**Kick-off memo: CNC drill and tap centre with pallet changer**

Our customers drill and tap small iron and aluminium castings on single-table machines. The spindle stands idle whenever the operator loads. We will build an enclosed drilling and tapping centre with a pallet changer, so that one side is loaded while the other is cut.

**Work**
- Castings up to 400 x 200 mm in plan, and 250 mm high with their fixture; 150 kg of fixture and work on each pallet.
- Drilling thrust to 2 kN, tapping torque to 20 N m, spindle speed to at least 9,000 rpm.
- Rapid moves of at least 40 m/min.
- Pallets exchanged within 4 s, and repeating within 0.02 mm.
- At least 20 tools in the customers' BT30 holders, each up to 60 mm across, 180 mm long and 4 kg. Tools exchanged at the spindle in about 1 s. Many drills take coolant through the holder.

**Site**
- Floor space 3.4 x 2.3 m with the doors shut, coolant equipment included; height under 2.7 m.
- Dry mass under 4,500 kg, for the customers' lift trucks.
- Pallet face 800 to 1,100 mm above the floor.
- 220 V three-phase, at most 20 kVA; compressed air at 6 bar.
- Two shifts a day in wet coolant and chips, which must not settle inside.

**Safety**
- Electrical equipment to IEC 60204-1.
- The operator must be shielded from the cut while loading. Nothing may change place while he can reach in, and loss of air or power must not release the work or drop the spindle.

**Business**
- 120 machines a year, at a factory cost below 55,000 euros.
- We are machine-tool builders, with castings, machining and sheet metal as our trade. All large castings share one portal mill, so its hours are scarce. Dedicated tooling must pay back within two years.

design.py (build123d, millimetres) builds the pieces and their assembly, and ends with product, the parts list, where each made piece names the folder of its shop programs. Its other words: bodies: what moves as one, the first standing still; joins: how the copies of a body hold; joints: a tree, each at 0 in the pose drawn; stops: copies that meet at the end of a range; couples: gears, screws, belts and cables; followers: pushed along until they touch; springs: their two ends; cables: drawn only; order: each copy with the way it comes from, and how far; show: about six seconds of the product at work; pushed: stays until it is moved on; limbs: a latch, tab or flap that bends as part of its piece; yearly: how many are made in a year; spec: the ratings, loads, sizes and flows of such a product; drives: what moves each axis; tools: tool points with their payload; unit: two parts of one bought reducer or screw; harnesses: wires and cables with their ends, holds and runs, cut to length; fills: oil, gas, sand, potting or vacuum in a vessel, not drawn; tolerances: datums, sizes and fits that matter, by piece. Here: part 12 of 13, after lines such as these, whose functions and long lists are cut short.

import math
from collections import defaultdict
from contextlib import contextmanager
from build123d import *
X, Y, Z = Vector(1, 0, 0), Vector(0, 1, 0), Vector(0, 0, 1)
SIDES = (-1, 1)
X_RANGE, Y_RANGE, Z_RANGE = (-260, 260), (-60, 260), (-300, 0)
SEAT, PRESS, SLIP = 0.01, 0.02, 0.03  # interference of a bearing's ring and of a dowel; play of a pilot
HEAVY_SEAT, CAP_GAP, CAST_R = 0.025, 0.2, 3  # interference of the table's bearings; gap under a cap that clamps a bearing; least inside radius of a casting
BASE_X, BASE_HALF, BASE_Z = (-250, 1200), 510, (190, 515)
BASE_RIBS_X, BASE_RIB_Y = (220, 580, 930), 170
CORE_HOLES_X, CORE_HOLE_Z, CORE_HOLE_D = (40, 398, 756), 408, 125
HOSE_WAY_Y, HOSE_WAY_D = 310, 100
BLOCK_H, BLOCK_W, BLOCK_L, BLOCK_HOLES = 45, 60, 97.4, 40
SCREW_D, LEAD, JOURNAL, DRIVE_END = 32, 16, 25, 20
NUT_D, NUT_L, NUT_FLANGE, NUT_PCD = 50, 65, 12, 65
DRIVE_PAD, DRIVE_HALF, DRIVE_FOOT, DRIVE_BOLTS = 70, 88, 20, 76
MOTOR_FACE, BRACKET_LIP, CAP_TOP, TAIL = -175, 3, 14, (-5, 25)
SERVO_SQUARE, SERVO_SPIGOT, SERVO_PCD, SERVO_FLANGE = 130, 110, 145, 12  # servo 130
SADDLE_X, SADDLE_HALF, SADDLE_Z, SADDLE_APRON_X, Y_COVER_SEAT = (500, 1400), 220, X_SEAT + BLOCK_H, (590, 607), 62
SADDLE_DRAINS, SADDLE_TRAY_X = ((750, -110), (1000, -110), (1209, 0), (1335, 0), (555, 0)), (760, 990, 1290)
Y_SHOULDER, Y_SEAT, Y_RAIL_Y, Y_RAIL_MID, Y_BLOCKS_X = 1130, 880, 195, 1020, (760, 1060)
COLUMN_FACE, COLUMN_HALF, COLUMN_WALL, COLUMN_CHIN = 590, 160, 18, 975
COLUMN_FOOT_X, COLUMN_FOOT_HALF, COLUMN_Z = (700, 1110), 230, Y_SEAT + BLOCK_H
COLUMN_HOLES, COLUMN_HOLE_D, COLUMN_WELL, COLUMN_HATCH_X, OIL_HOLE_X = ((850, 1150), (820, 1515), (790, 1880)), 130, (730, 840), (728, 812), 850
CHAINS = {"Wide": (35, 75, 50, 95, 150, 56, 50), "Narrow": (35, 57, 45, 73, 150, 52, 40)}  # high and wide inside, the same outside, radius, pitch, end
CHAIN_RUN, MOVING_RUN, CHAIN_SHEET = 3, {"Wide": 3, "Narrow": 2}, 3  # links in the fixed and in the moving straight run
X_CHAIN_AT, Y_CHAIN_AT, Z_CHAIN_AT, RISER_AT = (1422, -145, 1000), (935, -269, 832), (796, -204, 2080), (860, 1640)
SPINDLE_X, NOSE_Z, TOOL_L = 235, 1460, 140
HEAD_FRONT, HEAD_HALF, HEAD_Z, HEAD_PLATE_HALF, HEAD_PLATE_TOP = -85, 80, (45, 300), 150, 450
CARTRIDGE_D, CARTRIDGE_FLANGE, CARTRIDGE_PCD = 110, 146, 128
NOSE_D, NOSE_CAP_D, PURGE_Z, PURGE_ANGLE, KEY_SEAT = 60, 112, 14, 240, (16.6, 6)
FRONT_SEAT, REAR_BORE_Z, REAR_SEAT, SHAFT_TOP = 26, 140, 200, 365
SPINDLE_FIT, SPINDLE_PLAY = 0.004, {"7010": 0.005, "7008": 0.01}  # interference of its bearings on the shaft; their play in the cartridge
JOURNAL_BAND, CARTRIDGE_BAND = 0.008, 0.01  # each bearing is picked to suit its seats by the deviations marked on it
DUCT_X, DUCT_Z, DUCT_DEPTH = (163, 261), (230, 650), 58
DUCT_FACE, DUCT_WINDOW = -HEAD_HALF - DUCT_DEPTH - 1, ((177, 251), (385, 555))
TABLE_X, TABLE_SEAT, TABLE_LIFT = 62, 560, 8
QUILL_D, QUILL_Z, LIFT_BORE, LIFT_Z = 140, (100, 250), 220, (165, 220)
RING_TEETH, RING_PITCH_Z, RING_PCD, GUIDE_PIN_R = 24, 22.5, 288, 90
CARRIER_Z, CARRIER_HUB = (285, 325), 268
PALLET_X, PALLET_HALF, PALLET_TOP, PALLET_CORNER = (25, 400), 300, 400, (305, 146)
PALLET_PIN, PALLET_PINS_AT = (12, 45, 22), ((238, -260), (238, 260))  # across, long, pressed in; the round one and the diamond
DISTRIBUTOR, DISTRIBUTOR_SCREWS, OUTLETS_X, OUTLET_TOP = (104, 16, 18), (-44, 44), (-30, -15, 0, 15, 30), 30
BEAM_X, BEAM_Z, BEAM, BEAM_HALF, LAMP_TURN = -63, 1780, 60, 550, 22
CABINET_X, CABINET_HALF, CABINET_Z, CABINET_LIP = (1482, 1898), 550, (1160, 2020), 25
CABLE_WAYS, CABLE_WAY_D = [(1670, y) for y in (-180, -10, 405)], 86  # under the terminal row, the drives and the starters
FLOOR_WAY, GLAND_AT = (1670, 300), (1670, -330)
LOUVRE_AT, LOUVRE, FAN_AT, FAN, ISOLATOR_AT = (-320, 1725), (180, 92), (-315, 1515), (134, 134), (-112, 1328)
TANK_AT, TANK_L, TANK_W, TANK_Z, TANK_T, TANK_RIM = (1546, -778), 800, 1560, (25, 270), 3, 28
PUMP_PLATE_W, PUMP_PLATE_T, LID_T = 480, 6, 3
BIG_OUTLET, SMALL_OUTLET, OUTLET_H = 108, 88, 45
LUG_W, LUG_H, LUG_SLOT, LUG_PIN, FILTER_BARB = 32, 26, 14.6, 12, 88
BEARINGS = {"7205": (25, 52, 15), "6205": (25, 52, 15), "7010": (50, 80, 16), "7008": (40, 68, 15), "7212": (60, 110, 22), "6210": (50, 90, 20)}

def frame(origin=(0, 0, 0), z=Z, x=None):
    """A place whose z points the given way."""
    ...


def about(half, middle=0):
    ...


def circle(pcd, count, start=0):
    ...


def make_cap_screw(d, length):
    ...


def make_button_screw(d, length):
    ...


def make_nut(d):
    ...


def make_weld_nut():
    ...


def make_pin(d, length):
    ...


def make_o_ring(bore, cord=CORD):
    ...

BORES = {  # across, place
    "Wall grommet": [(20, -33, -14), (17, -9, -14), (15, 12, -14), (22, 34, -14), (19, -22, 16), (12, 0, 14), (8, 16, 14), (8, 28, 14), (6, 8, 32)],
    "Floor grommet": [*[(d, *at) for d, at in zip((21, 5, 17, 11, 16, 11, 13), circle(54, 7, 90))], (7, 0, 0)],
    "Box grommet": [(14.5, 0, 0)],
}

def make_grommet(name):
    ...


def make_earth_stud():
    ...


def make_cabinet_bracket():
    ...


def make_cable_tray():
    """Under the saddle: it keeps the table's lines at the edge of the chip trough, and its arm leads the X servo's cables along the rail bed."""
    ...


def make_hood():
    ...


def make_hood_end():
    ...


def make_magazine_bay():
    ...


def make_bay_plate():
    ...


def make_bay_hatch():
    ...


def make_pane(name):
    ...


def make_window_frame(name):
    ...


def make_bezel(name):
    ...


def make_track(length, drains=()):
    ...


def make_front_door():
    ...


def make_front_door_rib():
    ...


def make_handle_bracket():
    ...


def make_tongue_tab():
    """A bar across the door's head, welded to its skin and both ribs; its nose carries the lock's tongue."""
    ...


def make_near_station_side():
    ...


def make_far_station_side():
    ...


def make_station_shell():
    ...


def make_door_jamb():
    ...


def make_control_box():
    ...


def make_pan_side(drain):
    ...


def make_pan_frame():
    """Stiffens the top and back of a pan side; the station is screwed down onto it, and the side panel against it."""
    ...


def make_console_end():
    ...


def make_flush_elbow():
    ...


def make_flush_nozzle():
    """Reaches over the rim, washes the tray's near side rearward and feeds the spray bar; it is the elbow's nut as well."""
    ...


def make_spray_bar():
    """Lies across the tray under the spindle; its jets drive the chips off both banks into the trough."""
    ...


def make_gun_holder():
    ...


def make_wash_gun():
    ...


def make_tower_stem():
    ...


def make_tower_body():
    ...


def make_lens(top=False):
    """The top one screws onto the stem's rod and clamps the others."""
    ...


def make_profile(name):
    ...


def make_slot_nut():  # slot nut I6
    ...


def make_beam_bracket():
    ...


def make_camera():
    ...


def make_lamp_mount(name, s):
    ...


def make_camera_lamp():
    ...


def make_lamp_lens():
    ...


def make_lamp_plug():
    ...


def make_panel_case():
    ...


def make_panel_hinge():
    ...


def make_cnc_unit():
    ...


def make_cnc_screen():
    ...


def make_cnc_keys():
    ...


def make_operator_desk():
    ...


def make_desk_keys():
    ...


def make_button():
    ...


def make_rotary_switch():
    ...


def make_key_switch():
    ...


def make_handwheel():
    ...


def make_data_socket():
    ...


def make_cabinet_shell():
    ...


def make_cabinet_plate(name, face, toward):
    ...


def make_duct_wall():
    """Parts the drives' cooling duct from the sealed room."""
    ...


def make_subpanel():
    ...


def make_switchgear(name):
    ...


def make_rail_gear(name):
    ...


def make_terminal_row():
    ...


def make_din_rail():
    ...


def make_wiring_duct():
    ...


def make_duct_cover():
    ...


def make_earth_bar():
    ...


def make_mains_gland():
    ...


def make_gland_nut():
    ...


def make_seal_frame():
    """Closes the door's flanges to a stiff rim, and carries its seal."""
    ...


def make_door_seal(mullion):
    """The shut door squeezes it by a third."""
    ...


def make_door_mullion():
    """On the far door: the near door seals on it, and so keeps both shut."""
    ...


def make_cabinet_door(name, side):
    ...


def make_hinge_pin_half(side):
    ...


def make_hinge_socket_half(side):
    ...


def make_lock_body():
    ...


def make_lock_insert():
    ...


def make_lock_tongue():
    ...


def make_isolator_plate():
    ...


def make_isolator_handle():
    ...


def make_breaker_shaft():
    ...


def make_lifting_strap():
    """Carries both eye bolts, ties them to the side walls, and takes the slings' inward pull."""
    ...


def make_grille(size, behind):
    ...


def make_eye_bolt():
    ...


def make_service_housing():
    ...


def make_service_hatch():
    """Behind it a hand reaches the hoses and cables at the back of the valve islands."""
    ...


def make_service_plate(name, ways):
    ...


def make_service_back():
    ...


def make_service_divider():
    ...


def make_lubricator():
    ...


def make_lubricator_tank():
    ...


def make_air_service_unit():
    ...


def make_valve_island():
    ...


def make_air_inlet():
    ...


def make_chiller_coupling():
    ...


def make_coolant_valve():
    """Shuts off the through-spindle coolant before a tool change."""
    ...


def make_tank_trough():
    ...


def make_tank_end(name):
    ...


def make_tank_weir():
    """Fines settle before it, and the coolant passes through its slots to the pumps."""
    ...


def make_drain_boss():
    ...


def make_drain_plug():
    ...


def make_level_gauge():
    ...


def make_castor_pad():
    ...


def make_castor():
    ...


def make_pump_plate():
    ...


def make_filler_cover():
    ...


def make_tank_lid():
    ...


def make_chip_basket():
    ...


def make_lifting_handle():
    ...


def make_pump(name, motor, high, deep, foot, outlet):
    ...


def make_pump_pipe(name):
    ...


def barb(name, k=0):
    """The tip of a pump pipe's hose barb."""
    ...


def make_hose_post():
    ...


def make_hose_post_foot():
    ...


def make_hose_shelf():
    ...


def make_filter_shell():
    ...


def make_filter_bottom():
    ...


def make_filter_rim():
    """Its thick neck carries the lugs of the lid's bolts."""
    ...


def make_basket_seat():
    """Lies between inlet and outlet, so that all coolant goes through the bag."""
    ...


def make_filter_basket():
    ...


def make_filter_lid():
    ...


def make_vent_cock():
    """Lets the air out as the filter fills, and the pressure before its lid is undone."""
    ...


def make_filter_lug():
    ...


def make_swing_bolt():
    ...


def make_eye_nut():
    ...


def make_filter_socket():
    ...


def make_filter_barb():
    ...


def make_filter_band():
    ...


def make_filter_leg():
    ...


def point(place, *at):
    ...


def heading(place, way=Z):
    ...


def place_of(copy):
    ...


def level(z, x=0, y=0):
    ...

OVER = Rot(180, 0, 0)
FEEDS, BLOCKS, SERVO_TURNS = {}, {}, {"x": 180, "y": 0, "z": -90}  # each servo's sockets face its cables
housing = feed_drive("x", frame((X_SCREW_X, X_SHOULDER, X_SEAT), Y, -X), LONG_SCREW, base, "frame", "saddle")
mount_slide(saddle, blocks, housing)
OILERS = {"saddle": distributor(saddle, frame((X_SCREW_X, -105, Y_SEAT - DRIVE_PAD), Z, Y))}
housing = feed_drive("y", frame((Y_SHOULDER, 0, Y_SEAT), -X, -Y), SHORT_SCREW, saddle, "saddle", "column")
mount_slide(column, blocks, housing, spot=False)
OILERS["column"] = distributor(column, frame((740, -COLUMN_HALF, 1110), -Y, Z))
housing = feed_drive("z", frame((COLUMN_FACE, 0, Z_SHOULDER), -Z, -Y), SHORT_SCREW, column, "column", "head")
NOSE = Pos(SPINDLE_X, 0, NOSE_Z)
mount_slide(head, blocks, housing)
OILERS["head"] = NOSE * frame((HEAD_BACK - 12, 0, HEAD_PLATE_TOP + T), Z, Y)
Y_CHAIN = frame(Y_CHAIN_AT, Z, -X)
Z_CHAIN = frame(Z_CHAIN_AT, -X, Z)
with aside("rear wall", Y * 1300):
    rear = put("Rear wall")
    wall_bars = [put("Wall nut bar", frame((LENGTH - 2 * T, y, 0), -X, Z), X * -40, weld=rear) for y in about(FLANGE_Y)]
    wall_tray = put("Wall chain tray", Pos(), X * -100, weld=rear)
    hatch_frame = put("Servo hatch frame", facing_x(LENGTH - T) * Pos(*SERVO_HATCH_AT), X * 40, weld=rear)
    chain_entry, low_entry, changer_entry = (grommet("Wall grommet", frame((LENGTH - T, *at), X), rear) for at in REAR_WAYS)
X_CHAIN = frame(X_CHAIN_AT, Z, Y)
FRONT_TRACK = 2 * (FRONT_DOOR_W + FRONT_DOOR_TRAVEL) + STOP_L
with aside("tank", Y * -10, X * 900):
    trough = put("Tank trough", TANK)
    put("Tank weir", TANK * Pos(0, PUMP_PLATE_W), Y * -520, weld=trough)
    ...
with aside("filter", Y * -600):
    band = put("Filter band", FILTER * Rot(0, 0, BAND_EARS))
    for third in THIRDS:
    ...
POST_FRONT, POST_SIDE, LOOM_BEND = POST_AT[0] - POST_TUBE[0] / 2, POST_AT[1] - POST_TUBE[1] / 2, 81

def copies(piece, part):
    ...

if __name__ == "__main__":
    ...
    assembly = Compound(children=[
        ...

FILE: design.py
        *copies("Green button", make_button()),  # Green button
        *copies("Red button", make_button()),  # Red button
        *copies("Console end", make_console_end()),  # Console end
        *copies("Gun holder", make_gun_holder()),  # Gun holder
        *copies("Near pan side", make_pan_side(drain=True)),  # Near pan side
        *copies("Far pan side", make_pan_side(drain=False)),  # Far pan side
        *copies("Pan frame", make_pan_frame()),  # Pan frame
        *copies("Front door track", make_track(FRONT_TRACK)),  # Front door track
        *copies("Flush elbow", make_flush_elbow()),  # Flush elbow
        *copies("Front door", make_front_door()),  # Front door
        *copies("Front door rib", make_front_door_rib()),  # Front door rib
        *copies("Handle bracket", make_handle_bracket()),  # Handle bracket
        *copies("Front door window frame", make_window_frame("Front door")),  # Front door window frame
        *copies("Front door pane", make_pane("Front door")),  # Front door pane
        *copies("Front door bezel", make_bezel("Front door")),  # Front door bezel
        *copies("Tongue tab", make_tongue_tab()),  # Tongue tab
        *copies("Station shell", make_station_shell()),  # Station shell
        *copies("Near station side", make_near_station_side()),  # Near station side
        *copies("Far station side", make_far_station_side()),  # Far station side
        *copies("Door jamb", make_door_jamb()),  # Door jamb
        *copies("Control box", make_control_box()),  # Control box
        *copies("Beam bracket", make_beam_bracket()),  # Beam bracket
        *copies("Camera beam", make_profile("Camera beam")),  # Camera beam
        *copies("Slot nut", make_slot_nut()),  # Slot nut
        *copies("Camera", make_camera()),  # Camera
        *copies("Left lamp mount", make_lamp_mount("Left lamp mount", -1)),  # Left lamp mount
        *copies("Right lamp mount", make_lamp_mount("Right lamp mount", 1)),  # Right lamp mount
        *copies("Camera lamp", make_camera_lamp()),  # Camera lamp
        *copies("Lamp lens", make_lamp_lens()),  # Lamp lens
        *copies("Lamp plug", make_lamp_plug()),  # Lamp plug
        *copies("Tower stem", make_tower_stem()),  # Tower stem
        *copies("Tower body", make_tower_body()),  # Tower body
        *copies("Green lens", make_lens()),  # Green lens
        *copies("Amber lens", make_lens()),  # Amber lens
        *copies("Red lens", make_lens(top=True)),  # Red lens
        *copies("Wash gun", make_wash_gun()),  # Wash gun
        *copies("Panel case", make_panel_case()),  # Panel case
        *copies("Panel hinge", make_panel_hinge()),  # Panel hinge
        *copies("CNC unit", make_cnc_unit()),  # CNC unit
        *copies("CNC screen", make_cnc_screen()),  # CNC screen
        *copies("CNC keys", make_cnc_keys()),  # CNC keys
        *copies("Operator desk", make_operator_desk()),  # Operator desk
        *copies("Desk keys", make_desk_keys()),  # Desk keys
        *copies("Rotary switch", make_rotary_switch()),  # Rotary switch
        *copies("Key switch", make_key_switch()),  # Key switch
        *copies("Handwheel", make_handwheel()),  # Handwheel
        *copies("Data socket", make_data_socket()),  # Data socket
        *copies("Hood", make_hood()),  # Hood
        *copies("Hood end", make_hood_end()),  # Hood end
        *copies("Magazine bay", make_magazine_bay()),  # Magazine bay
        *copies("Bay plate", make_bay_plate()),  # Bay plate
        *copies("Bay hatch", make_bay_hatch()),  # Bay hatch
        *copies("Cabinet bracket", make_cabinet_bracket()),  # Cabinet bracket
        *copies("Service housing", make_service_housing()),  # Service housing
        *copies("Service hatch", make_service_hatch()),  # Service hatch
        *copies("Service floor", make_service_plate("Service floor", [FLOOR_WAY])),  # Service floor
        *copies("Service back", make_service_back()),  # Service back
        *copies("Service divider", make_service_divider()),  # Service divider
        *copies("Service roof", make_service_plate("Service roof", CABLE_WAYS)),  # Service roof
        *copies("Lubricator", make_lubricator()),  # Lubricator
        *copies("Lubricator tank", make_lubricator_tank()),  # Lubricator tank
        *copies("Air service unit", make_air_service_unit()),  # Air service unit
        *copies("Valve island", make_valve_island()),  # Valve island
        *copies("Coolant valve", make_coolant_valve()),  # Coolant valve
        *copies("Chiller coupling", make_chiller_coupling()),  # Chiller coupling
        *copies("Cabinet shell", make_cabinet_shell()),  # Cabinet shell
        *copies("Cabinet floor", make_cabinet_plate("Cabinet floor", CABINET_Z[0], 1)),  # Cabinet floor
        *copies("Duct wall", make_duct_wall()),  # Duct wall
        *copies("Cabinet roof", make_cabinet_plate("Cabinet roof", CABINET_Z[1], -1)),  # Cabinet roof
        *copies("Lifting strap", make_lifting_strap()),  # Lifting strap
        *copies("Eye bolt", make_eye_bolt()),  # Eye bolt
        *copies("Nut M12", make_nut(12)),  # Nut M12
        *copies("Subpanel", make_subpanel()),  # Subpanel
        *copies("Supply module", make_switchgear("Supply module")),  # Supply module
        *copies("Spindle drive", make_switchgear("Spindle drive")),  # Spindle drive
        *copies("Servo drive", make_switchgear("Servo drive")),  # Servo drive
        *copies("Magazine drive", make_rail_gear("Magazine drive")),  # Magazine drive
        *copies("Main breaker", make_switchgear("Main breaker")),  # Main breaker
        *copies("Main contactor", make_rail_gear("Main contactor")),  # Main contactor
        *copies("Motor starter", make_rail_gear("Motor starter")),  # Motor starter
        *copies("Control supply", make_rail_gear("Control supply")),  # Control supply
        *copies("Near cabinet door", make_cabinet_door("Near cabinet door", -1)),  # Near cabinet door
        *copies("Hinge pin half", make_hinge_pin_half(-1)),  # Hinge pin half
        *copies("Hinge socket half", make_hinge_socket_half(-1)),  # Hinge socket half
        *copies("Far hinge pin half", make_hinge_pin_half(1)),  # Far hinge pin half
        *copies("Far hinge socket half", make_hinge_socket_half(1)),  # Far hinge socket half
        *copies("Far cabinet door", make_cabinet_door("Far cabinet door", 1)),  # Far cabinet door
        *copies("Lock body", make_lock_body()),  # Lock body
        *copies("Lock insert", make_lock_insert()),  # Lock insert
        *copies("Lock tongue", make_lock_tongue()),  # Lock tongue
        *copies("Outlet louvre", make_grille(LOUVRE, 12)),  # Outlet louvre
        *copies("Filter fan", make_grille(FAN, 55)),  # Filter fan
        *copies("Isolator plate", make_isolator_plate()),  # Isolator plate
        *copies("Isolator handle", make_isolator_handle()),  # Isolator handle
        *copies("Breaker shaft", make_breaker_shaft()),  # Breaker shaft
        *copies("Tank trough", make_tank_trough()),  # Tank trough
        *copies("Tank end", make_tank_end("Tank end")),  # Tank end
        *copies("Castor pad", make_castor_pad()),  # Castor pad
        *copies("Castor", make_castor()),  # Castor
        *copies("Pump plate", make_pump_plate()),  # Pump plate
        *copies("Tank lid", make_tank_lid()),  # Tank lid
        *copies("Filler cover", make_filler_cover()),  # Filler cover
        *copies("Pressure pump", make_pump("Pressure pump", 164, 307, 220, 120, BIG_OUTLET)),  # Pressure pump
        *copies("Pressure pipe", make_pump_pipe("Pressure pipe")),  # Pressure pipe
        *copies("Coolant pump", make_pump("Coolant pump", 122, 212, 170, 96, SMALL_OUTLET)),  # Coolant pump
        *copies("Flood pipe", make_pump_pipe("Flood pipe")),  # Flood pipe
        *copies("Flush pipe", make_pump_pipe("Flush pipe")),  # Flush pipe
        *copies("Chip basket", make_chip_basket()),  # Chip basket
        *copies("Lifting handle", make_lifting_handle()),  # Lifting handle
        *copies("Hose post foot", make_hose_post_foot()),  # Hose post foot
        *copies("Hose post", make_hose_post()),  # Hose post
        *copies("Hose shelf", make_hose_shelf()),  # Hose shelf
        *copies("Filter band", make_filter_band()),  # Filter band
        *copies("Filter leg", make_filter_leg()),  # Filter leg
        *copies("Filter shell", make_filter_shell()),  # Filter shell
        *copies("Filter bottom", make_filter_bottom()),  # Filter bottom
        *copies("Filter rim", make_filter_rim()),  # Filter rim
        *copies("Filter socket", make_filter_socket()),  # Filter socket
        *copies("Filter lug", make_filter_lug()),  # Filter lug
        *copies("Nut M8", make_nut(8)),  # Nut M8
        *copies("Filter barb", make_filter_barb()),  # Filter barb
        *copies("Swing bolt", make_swing_bolt()),  # Swing bolt
        *copies("Pin 12x32", make_pin(LUG_PIN, LUG_W)),  # Pin 12x32
        *copies("O-ring 204x5", make_o_ring(204)),  # O-ring 204x5
        *copies("Filter lid", make_filter_lid()),  # Filter lid
        *copies("Vent cock", make_vent_cock()),  # Vent cock
        *copies("Eye nut", make_eye_nut()),  # Eye nut
        *copies("Wall grommet", make_grommet("Wall grommet")),  # Wall grommet
        *copies("Box grommet", make_grommet("Box grommet")),  # Box grommet
        *copies("Floor grommet", make_grommet("Floor grommet")),  # Floor grommet
        *copies("Input and output module", make_rail_gear("Input and output module")),  # Input and output module
        *copies("Safety relay", make_rail_gear("Safety relay")),  # Safety relay
        *copies("Control breaker", make_rail_gear("Control breaker")),  # Control breaker
        *copies("DIN rail", make_din_rail()),  # DIN rail
        *copies("Terminal row", make_terminal_row()),  # Terminal row
        *copies("Wiring duct", make_wiring_duct()),  # Wiring duct
        *copies("Duct cover", make_duct_cover()),  # Duct cover
        *copies("Earth bar", make_earth_bar()),  # Earth bar
        *copies("Earth stud", make_earth_stud()),  # Earth stud
        *copies("Mains gland", make_mains_gland()),  # Mains gland
        *copies("Gland nut", make_gland_nut()),  # Gland nut
        *copies("Seal frame", make_seal_frame()),  # Seal frame
        *copies("Near door seal", make_door_seal(mullion=False)),  # Near door seal
        *copies("Far door seal", make_door_seal(mullion=True)),  # Far door seal
        *copies("Door mullion", make_door_mullion()),  # Door mullion
        *copies("Air inlet", make_air_inlet()),  # Air inlet
        *copies("Flush nozzle", make_flush_nozzle()),  # Flush nozzle
        *copies("Spray bar", make_spray_bar()),  # Spray bar
        *copies("Cable tray", make_cable_tray()),  # Cable tray
        *copies("Tank weir", make_tank_weir()),  # Tank weir
        *copies("Drain boss", make_drain_boss()),  # Drain boss
        *copies("Drain plug", make_drain_plug()),  # Drain plug
        *copies("Level gauge", make_level_gauge()),  # Level gauge
        *copies("Basket seat", make_basket_seat()),  # Basket seat
        *copies("Filter basket", make_filter_basket()),  # Filter basket
        *copies("Far tank end", make_tank_end("Far tank end")),  # Far tank end
        *copies("Nut M6", make_nut(6)),  # Nut M6
        *copies("Weld nut", make_weld_nut()),  # Weld nut
        *copies("Nut M10", make_nut(10)),  # Nut M10
        *copies("Cap screw M8x30", make_cap_screw(8, 30)),  # Cap screw M8x30
        *copies("Cap screw M6x20", make_cap_screw(6, 20)),  # Cap screw M6x20
        *copies("Cap screw M8x25", make_cap_screw(8, 25)),  # Cap screw M8x25
        *copies("Cap screw M10x35", make_cap_screw(10, 35)),  # Cap screw M10x35
        *copies("Cap screw M8x35", make_cap_screw(8, 35)),  # Cap screw M8x35
        *copies("Button screw M5x10", make_button_screw(5, 10)),  # Button screw M5x10
        *copies("Button screw M6x12", make_button_screw(6, 12)),  # Button screw M6x12
        *copies("Cap screw M10x20", make_cap_screw(10, 20)),  # Cap screw M10x20
        *copies("Cap screw M12x45", make_cap_screw(12, 45)),  # Cap screw M12x45
        *copies("Button screw M5x6", make_button_screw(5, 6)),  # Button screw M5x6
        *copies("Cap screw M8x110", make_cap_screw(8, 110)),  # Cap screw M8x110
        *copies("Cap screw M12x25", make_cap_screw(12, 25)),  # Cap screw M12x25
        *copies("Cap screw M5x16", make_cap_screw(5, 16)),  # Cap screw M5x16
        *copies("Button screw M5x12", make_button_screw(5, 12)),  # Button screw M5x12
        *copies("Button screw M4x8", make_button_screw(4, 8)),  # Button screw M4x8
        *copies("Cap screw M5x30", make_cap_screw(5, 30)),  # Cap screw M5x30
        *copies("Cap screw M4x12", make_cap_screw(4, 12)),  # Cap screw M4x12
    ])


# ======== Product ========

def joint(name, kind, on_body, moves, at, axis, span=None, **more):
    return {"name": name, "type": kind, "on": on_body, "moves": moves, "at": list(at), "axis": list(axis), **({"range": list(span)} if span else {}), **more}


AXES = {"x": (Y, X_RANGE, 7.16), "y": (X, Y_RANGE, 7.16), "z": (Z, Z_RANGE, 14.3)}  # way, range, the servo's N m
THRUST, CUTTING_THRUST = 2 * math.pi * 0.9 * 1000 / LEAD, 2500  # N for each N m; N


def line(d, finish, *stops):
    """A hose for coolant or oil. A stop is a body's name, for what follows; a place that it passes along its z; or a corner that it rounds."""
    named, through, body = [], [], "frame"
    for stop in stops:
        if isinstance(stop, str):
            body = stop
        else:
            named.append((body, stop.position, heading(stop)) if isinstance(stop, Location) else (body, Vector(stop), None))
    for k, (body, at, way) in enumerate(named):
        legs = [(s, (named[k + s][1] - at) * s) for s in SIDES if 0 <= k + s < len(named)]
        reach = min(10 * d, *(0.45 * leg.length for _, leg in legs)) * (len(legs) - 1)
        through += [[body, list(at), list(way)]] if way else [[body, list(at + leg.normalized() * s * reach), list(leg.normalized())] for s, leg in legs]
    return {"d": d, "finish": finish, "through": through}


def beam_tie(y, finish, behind, before):
    sides = [Pos(BEAM_X, y, BEAM_Z) * Rot(0, 90 * k, 0) * level(BEAM / 2 + 2 + leads) for k, leads in enumerate((0, behind, 0, before, 0))]
    return line(3, finish, *[side * frame((x, 0, 0), X) for side in sides for x in about(BEAM / 2 - 3)][:-1])


def hanging(*points):
    """Places on a smooth curve through the points."""
    points = [Vector(p) for p in points]
    return [Location(Plane(at, z_dir=points[min(k + 1, len(points) - 1)] - points[max(k - 1, 0)])) for k, at in enumerate(points)]


def in_chain(size, place, moving):
    _, _, high, _, r, pitch, end = CHAINS[size]
    loop = [(CHAIN_RUN * pitch + x, high / 2 + r + z, Vector(-z, 0, x)) for x, z in circle(2 * r, 8, -90)[:5]]
    stops = [place * frame((x, 0, z), way, -Y) for x, z, way in ((-end, high / 2, X), *loop, ((CHAIN_RUN - MOVING_RUN[size]) * pitch - end, high / 2 + 2 * r, -X))]
    return [*stops[:-1], moving, stops[-1]]


# The hoses pass the three drag chains inside the wiring's bend, and each keeps its lane: its bore in the rear wall's grommet, and its place across and outward
LOOM_Y = Y_CHAIN_AT[1]
TO_SADDLE = [frame((1422, -350, 1032), Y, X), *in_chain("Wide", X_CHAIN, "saddle"), frame((1412, -255, 1255), Vector(-0.3, 0, -1), Vector(0.9, 0.4, -0.27)), frame((1350, -266, 1168), Vector(-1, 0, -0.9), Y),
             *[frame((POST_FRONT - 26, LOOM_Y, z), -Z, Y) for z in (1085, 945)]]

TO_COLUMN = [frame((1235, LOOM_Y, 855), -X, Y), *in_chain("Narrow", Y_CHAIN, "column"), frame((1020, -225, 1150), Vector(1, 0.8, 0.1), Vector(-0.8, 1, 0)), frame((1065, -195, 1235), Z, Y)]
UP_COLUMN = [frame((820, -COLUMN_HALF, 1505), Y + Z, Y - Z), *[frame((785, -30, z), Z, -Y) for z in (1660, 1740)], frame((772, 10 - COLUMN_HALF, 1885), Z - Y, -Y - Z)]
TO_HEAD = in_chain("Narrow", Z_CHAIN, "head")
THROUGH_DUCT, DOWN_DUCT = [frame((466, y, 1900), Y, -Z) for y in (DUCT_FACE, -HEAD_HALF)], [frame((464, DUCT_FACE, 1875), Y - Z, -Y - Z)]
LANES = {"flood": (4, 0, -8), "through coolant": (5, 18, -7), "jacket": (6, -23, -6), "jacket return": (7, -15, -6), "oil": (8, -19, -14)}


def loom(lane, *stretches):
    return [stop if isinstance(stop, str) else stop * Pos(*LANES[lane][1:]) for stretch in stretches for stop in stretch]


def to_wall(lane):
    way = place_of(chain_entry) * frame((*BORES["Wall grommet"][LANES[lane][0]][1:], 0), -Z)
    return [point(way, 0, 0, -70), way]


def hose_to_head(lane, last=THROUGH_DUCT):
    return [*to_wall(lane), *loom(lane, TO_SADDLE, TO_COLUMN, UP_COLUMN, TO_HEAD, last)]


def from_pump(pipe, k=0):
    return place_of(f"{pipe}-1") * barb(pipe, k)


def along_lid(x, y):
    """From behind the pumps under the cabinet to the far end of the tank."""
    return [(x, -340, HOSE_Z), (x, y, HOSE_Z)]


def into_saddle(lane, z=900):
    """Round the saddle's rear corner, under the bellows' hem."""
    return [(1310, lane - 318, 930), *[(1412 - lane, *at) for at in ((lane - 318, 865), (-195, 850), (-160, z))]]


def oil_port(slide, s, way):
    """A port of the through line on the side s of a distributor; `way` is 1 into it and -1 out of it."""
    return OILERS[slide] * frame((0, s * DISTRIBUTOR[1] / 2, DISTRIBUTOR[2] / 2), Y * -s * way)


def oil_lines(axis, ends, nut_angle, routes):
    """From a slide's distributor to an end of each of its four blocks, and to its ball nut."""
    slide = FEEDS[axis]["moving"]
    ports = [place_of(copy) * frame((s * BLOCK_L / 2, 0, BLOCK_H - 8), X * -s) for copy, s in zip(BLOCKS[slide], ends)]
    ports.insert(2, place_of(FEEDS[axis]["nut"]) * Rot(0, 0, nut_angle) * frame((40, 0, -NUT_FLANGE / 2), -X))
    return [line(4, OIL_TUBE, slide, OILERS[slide] * Pos(x, 0, OUTLET_TOP), point(OILERS[slide], x, 0, OUTLET_TOP + 25), *route, point(end, 0, 0, -25), end)
            for x, route, end in zip(OUTLETS_X, routes, ports)]


def under_saddle(drain, lane):
    x, y = SADDLE_DRAINS[drain]
    return [(x, y + lane, Y_SEAT - 25), frame((x, y + lane, SADDLE_Z + 4), -Z), (x, y + lane, SADDLE_Z - 8)]


def under_column(s, lane):
    hatch = [(sum(COLUMN_HATCH_X) / 2 + lane, y, 995) for y in about(Y_RAIL_Y + 15)]
    return [*hatch[:1 + (s > 0)], (OIL_HOLE_X + lane, s * Y_RAIL_Y, 995), frame((OIL_HOLE_X + lane, s * Y_RAIL_Y, COLUMN_Z + 2), -Z), (OIL_HOLE_X + lane, s * Y_RAIL_Y, COLUMN_Z - 10)]


def behind_head(s, down_to, x=COLUMN_FACE - 37):
    return [(x, s * 72, z) for z in (NOSE_Z + HEAD_PLATE_TOP + 40, down_to)]


def through_base(lane, rise):
    way = CORE_HOLE_Z + lane + rise
    return [frame((CORE_HOLES_X[0] + lane, -BASE_HALF, CORE_HOLE_Z - 30), Y), frame((CORE_HOLES_X[0], BASE_RIB_Y, way), Y),
            frame((BASE_RIBS_X[0], HOSE_WAY_Y, way), X), frame((BASE_X[1], HOSE_WAY_Y, way), X)]


def over_stand(lane):
    """A slack loop hangs in the hose stand, so that the tank can be rolled out."""
    return [point(SHELF, lane - 107, -140, -600), *[SHELF * frame((lane - 107, y, z), way) for y, z, way in ((-140, 0, Z), (-70, 70, Y), (0, 0, -Z))],
            point(SHELF, lane - 107, 0, -560), (1750, HOSE_WAY_Y, 400 + lane)]


def backward(stops):
    return [stop * OVER if isinstance(stop, Location) else stop for stop in stops[::-1]]


HOSE_Z, FILTER_ENDS = TANK_Z[1] + PUMP_PLATE_T + 42, [mouth * level(FILTER_BARB) for mouth in PORTS]
DUCT_MOUTH = NOSE * frame((sum(DUCT_X) / 2, -110, DUCT_Z[0]), -Z)
OIL_TUBE, HOSE = "#d8d2b8 plastic", "#33343a plastic"


def close_seat(d, z, size, position, ra=0.8):
    """A round seat about a piece's z axis that is held closer than its process usually is."""
    return {"at": [d / 2, 0, z], "size": size, "position": position, "ra": ra}


def pin_holes(places, z):
    return [{"at": [*at, z], "position": 0.07} for at in places]


def drawing(datums, *features):
    return {"general": "ISO 2768-mK", "datums": datums, "features": list(features)}


SPINDLE_SEATS = [(BEARINGS[number], z + BEARINGS[number][2]) for number, z in (("7010", FRONT_SEAT), ("7008", REAR_SEAT))]
TABLE_SEATS = (QUILL_Z[0] + 10, QUILL_Z[1] - 12)
TOLERANCES = {
    "Spindle shaft": drawing([[0, NOSE_D / 2 - 5, 0], [0, NOSE_D / 2, 10]], *[close_seat(size[0] + SPINDLE_FIT, z, about(JOURNAL_BAND / 2), 0.012, 0.4) for size, z in SPINDLE_SEATS]),
    "Spindle cartridge": drawing([[CARTRIDGE_PCD / 2, 0, HEAD_Z[0]], [(CARTRIDGE_D - SLIP) / 2, 0, HEAD_Z[0] + 10]],
                                 *[close_seat(size[1] + play, z, about(CARTRIDGE_BAND / 2), 0.012, 0.4) for play, (size, z) in zip(SPINDLE_PLAY.values(), SPINDLE_SEATS)]),
    "Lift piston": drawing([[0, GUIDE_PIN_R, LIFT_Z[1] - TABLE_LIFT], [QUILL_D / 2, 0, TABLE_SEATS[0]]], *[close_seat(BEARINGS["7212"][1] - HEAVY_SEAT, z, "JS6", 0.02) for z in TABLE_SEATS]),
    "Motor bracket": drawing([[0, -DRIVE_PAD, MOTOR_FACE / 2], [0, -SERVO_SQUARE / 2, MOTOR_FACE]], close_seat(BEARINGS["7205"][1] - SEAT, -BEARINGS["7205"][2], "JS6", 0.04)),
    "Pallet": drawing([[PALLET_X[0] + 10, 0, CARRIER_Z[1]], [PALLET_X[0], 0, PALLET_TOP - 20]], *pin_holes(PALLET_PINS_AT, CARRIER_Z[1] + 10)),
    "Pallet carrier": drawing([[100, 0, CARRIER_Z[1]], [-25, 0, CARRIER_Z[0]]], *pin_holes([(s * x, s * y) for s in SIDES for x, y in PALLET_PINS_AT], CARRIER_Z[1] - 10)),
    # once a unit is aligned, its dowel holes are reamed through both pieces; the programs ream them piece by piece
    "together": [["Base", "Index housing"], *[[bed, "Motor bracket"] for bed in ("Base", "Saddle", "Column")]],
}

product = {
    "name": "CNC drill and tap centre with pallet changer",
    "yearly": 120,
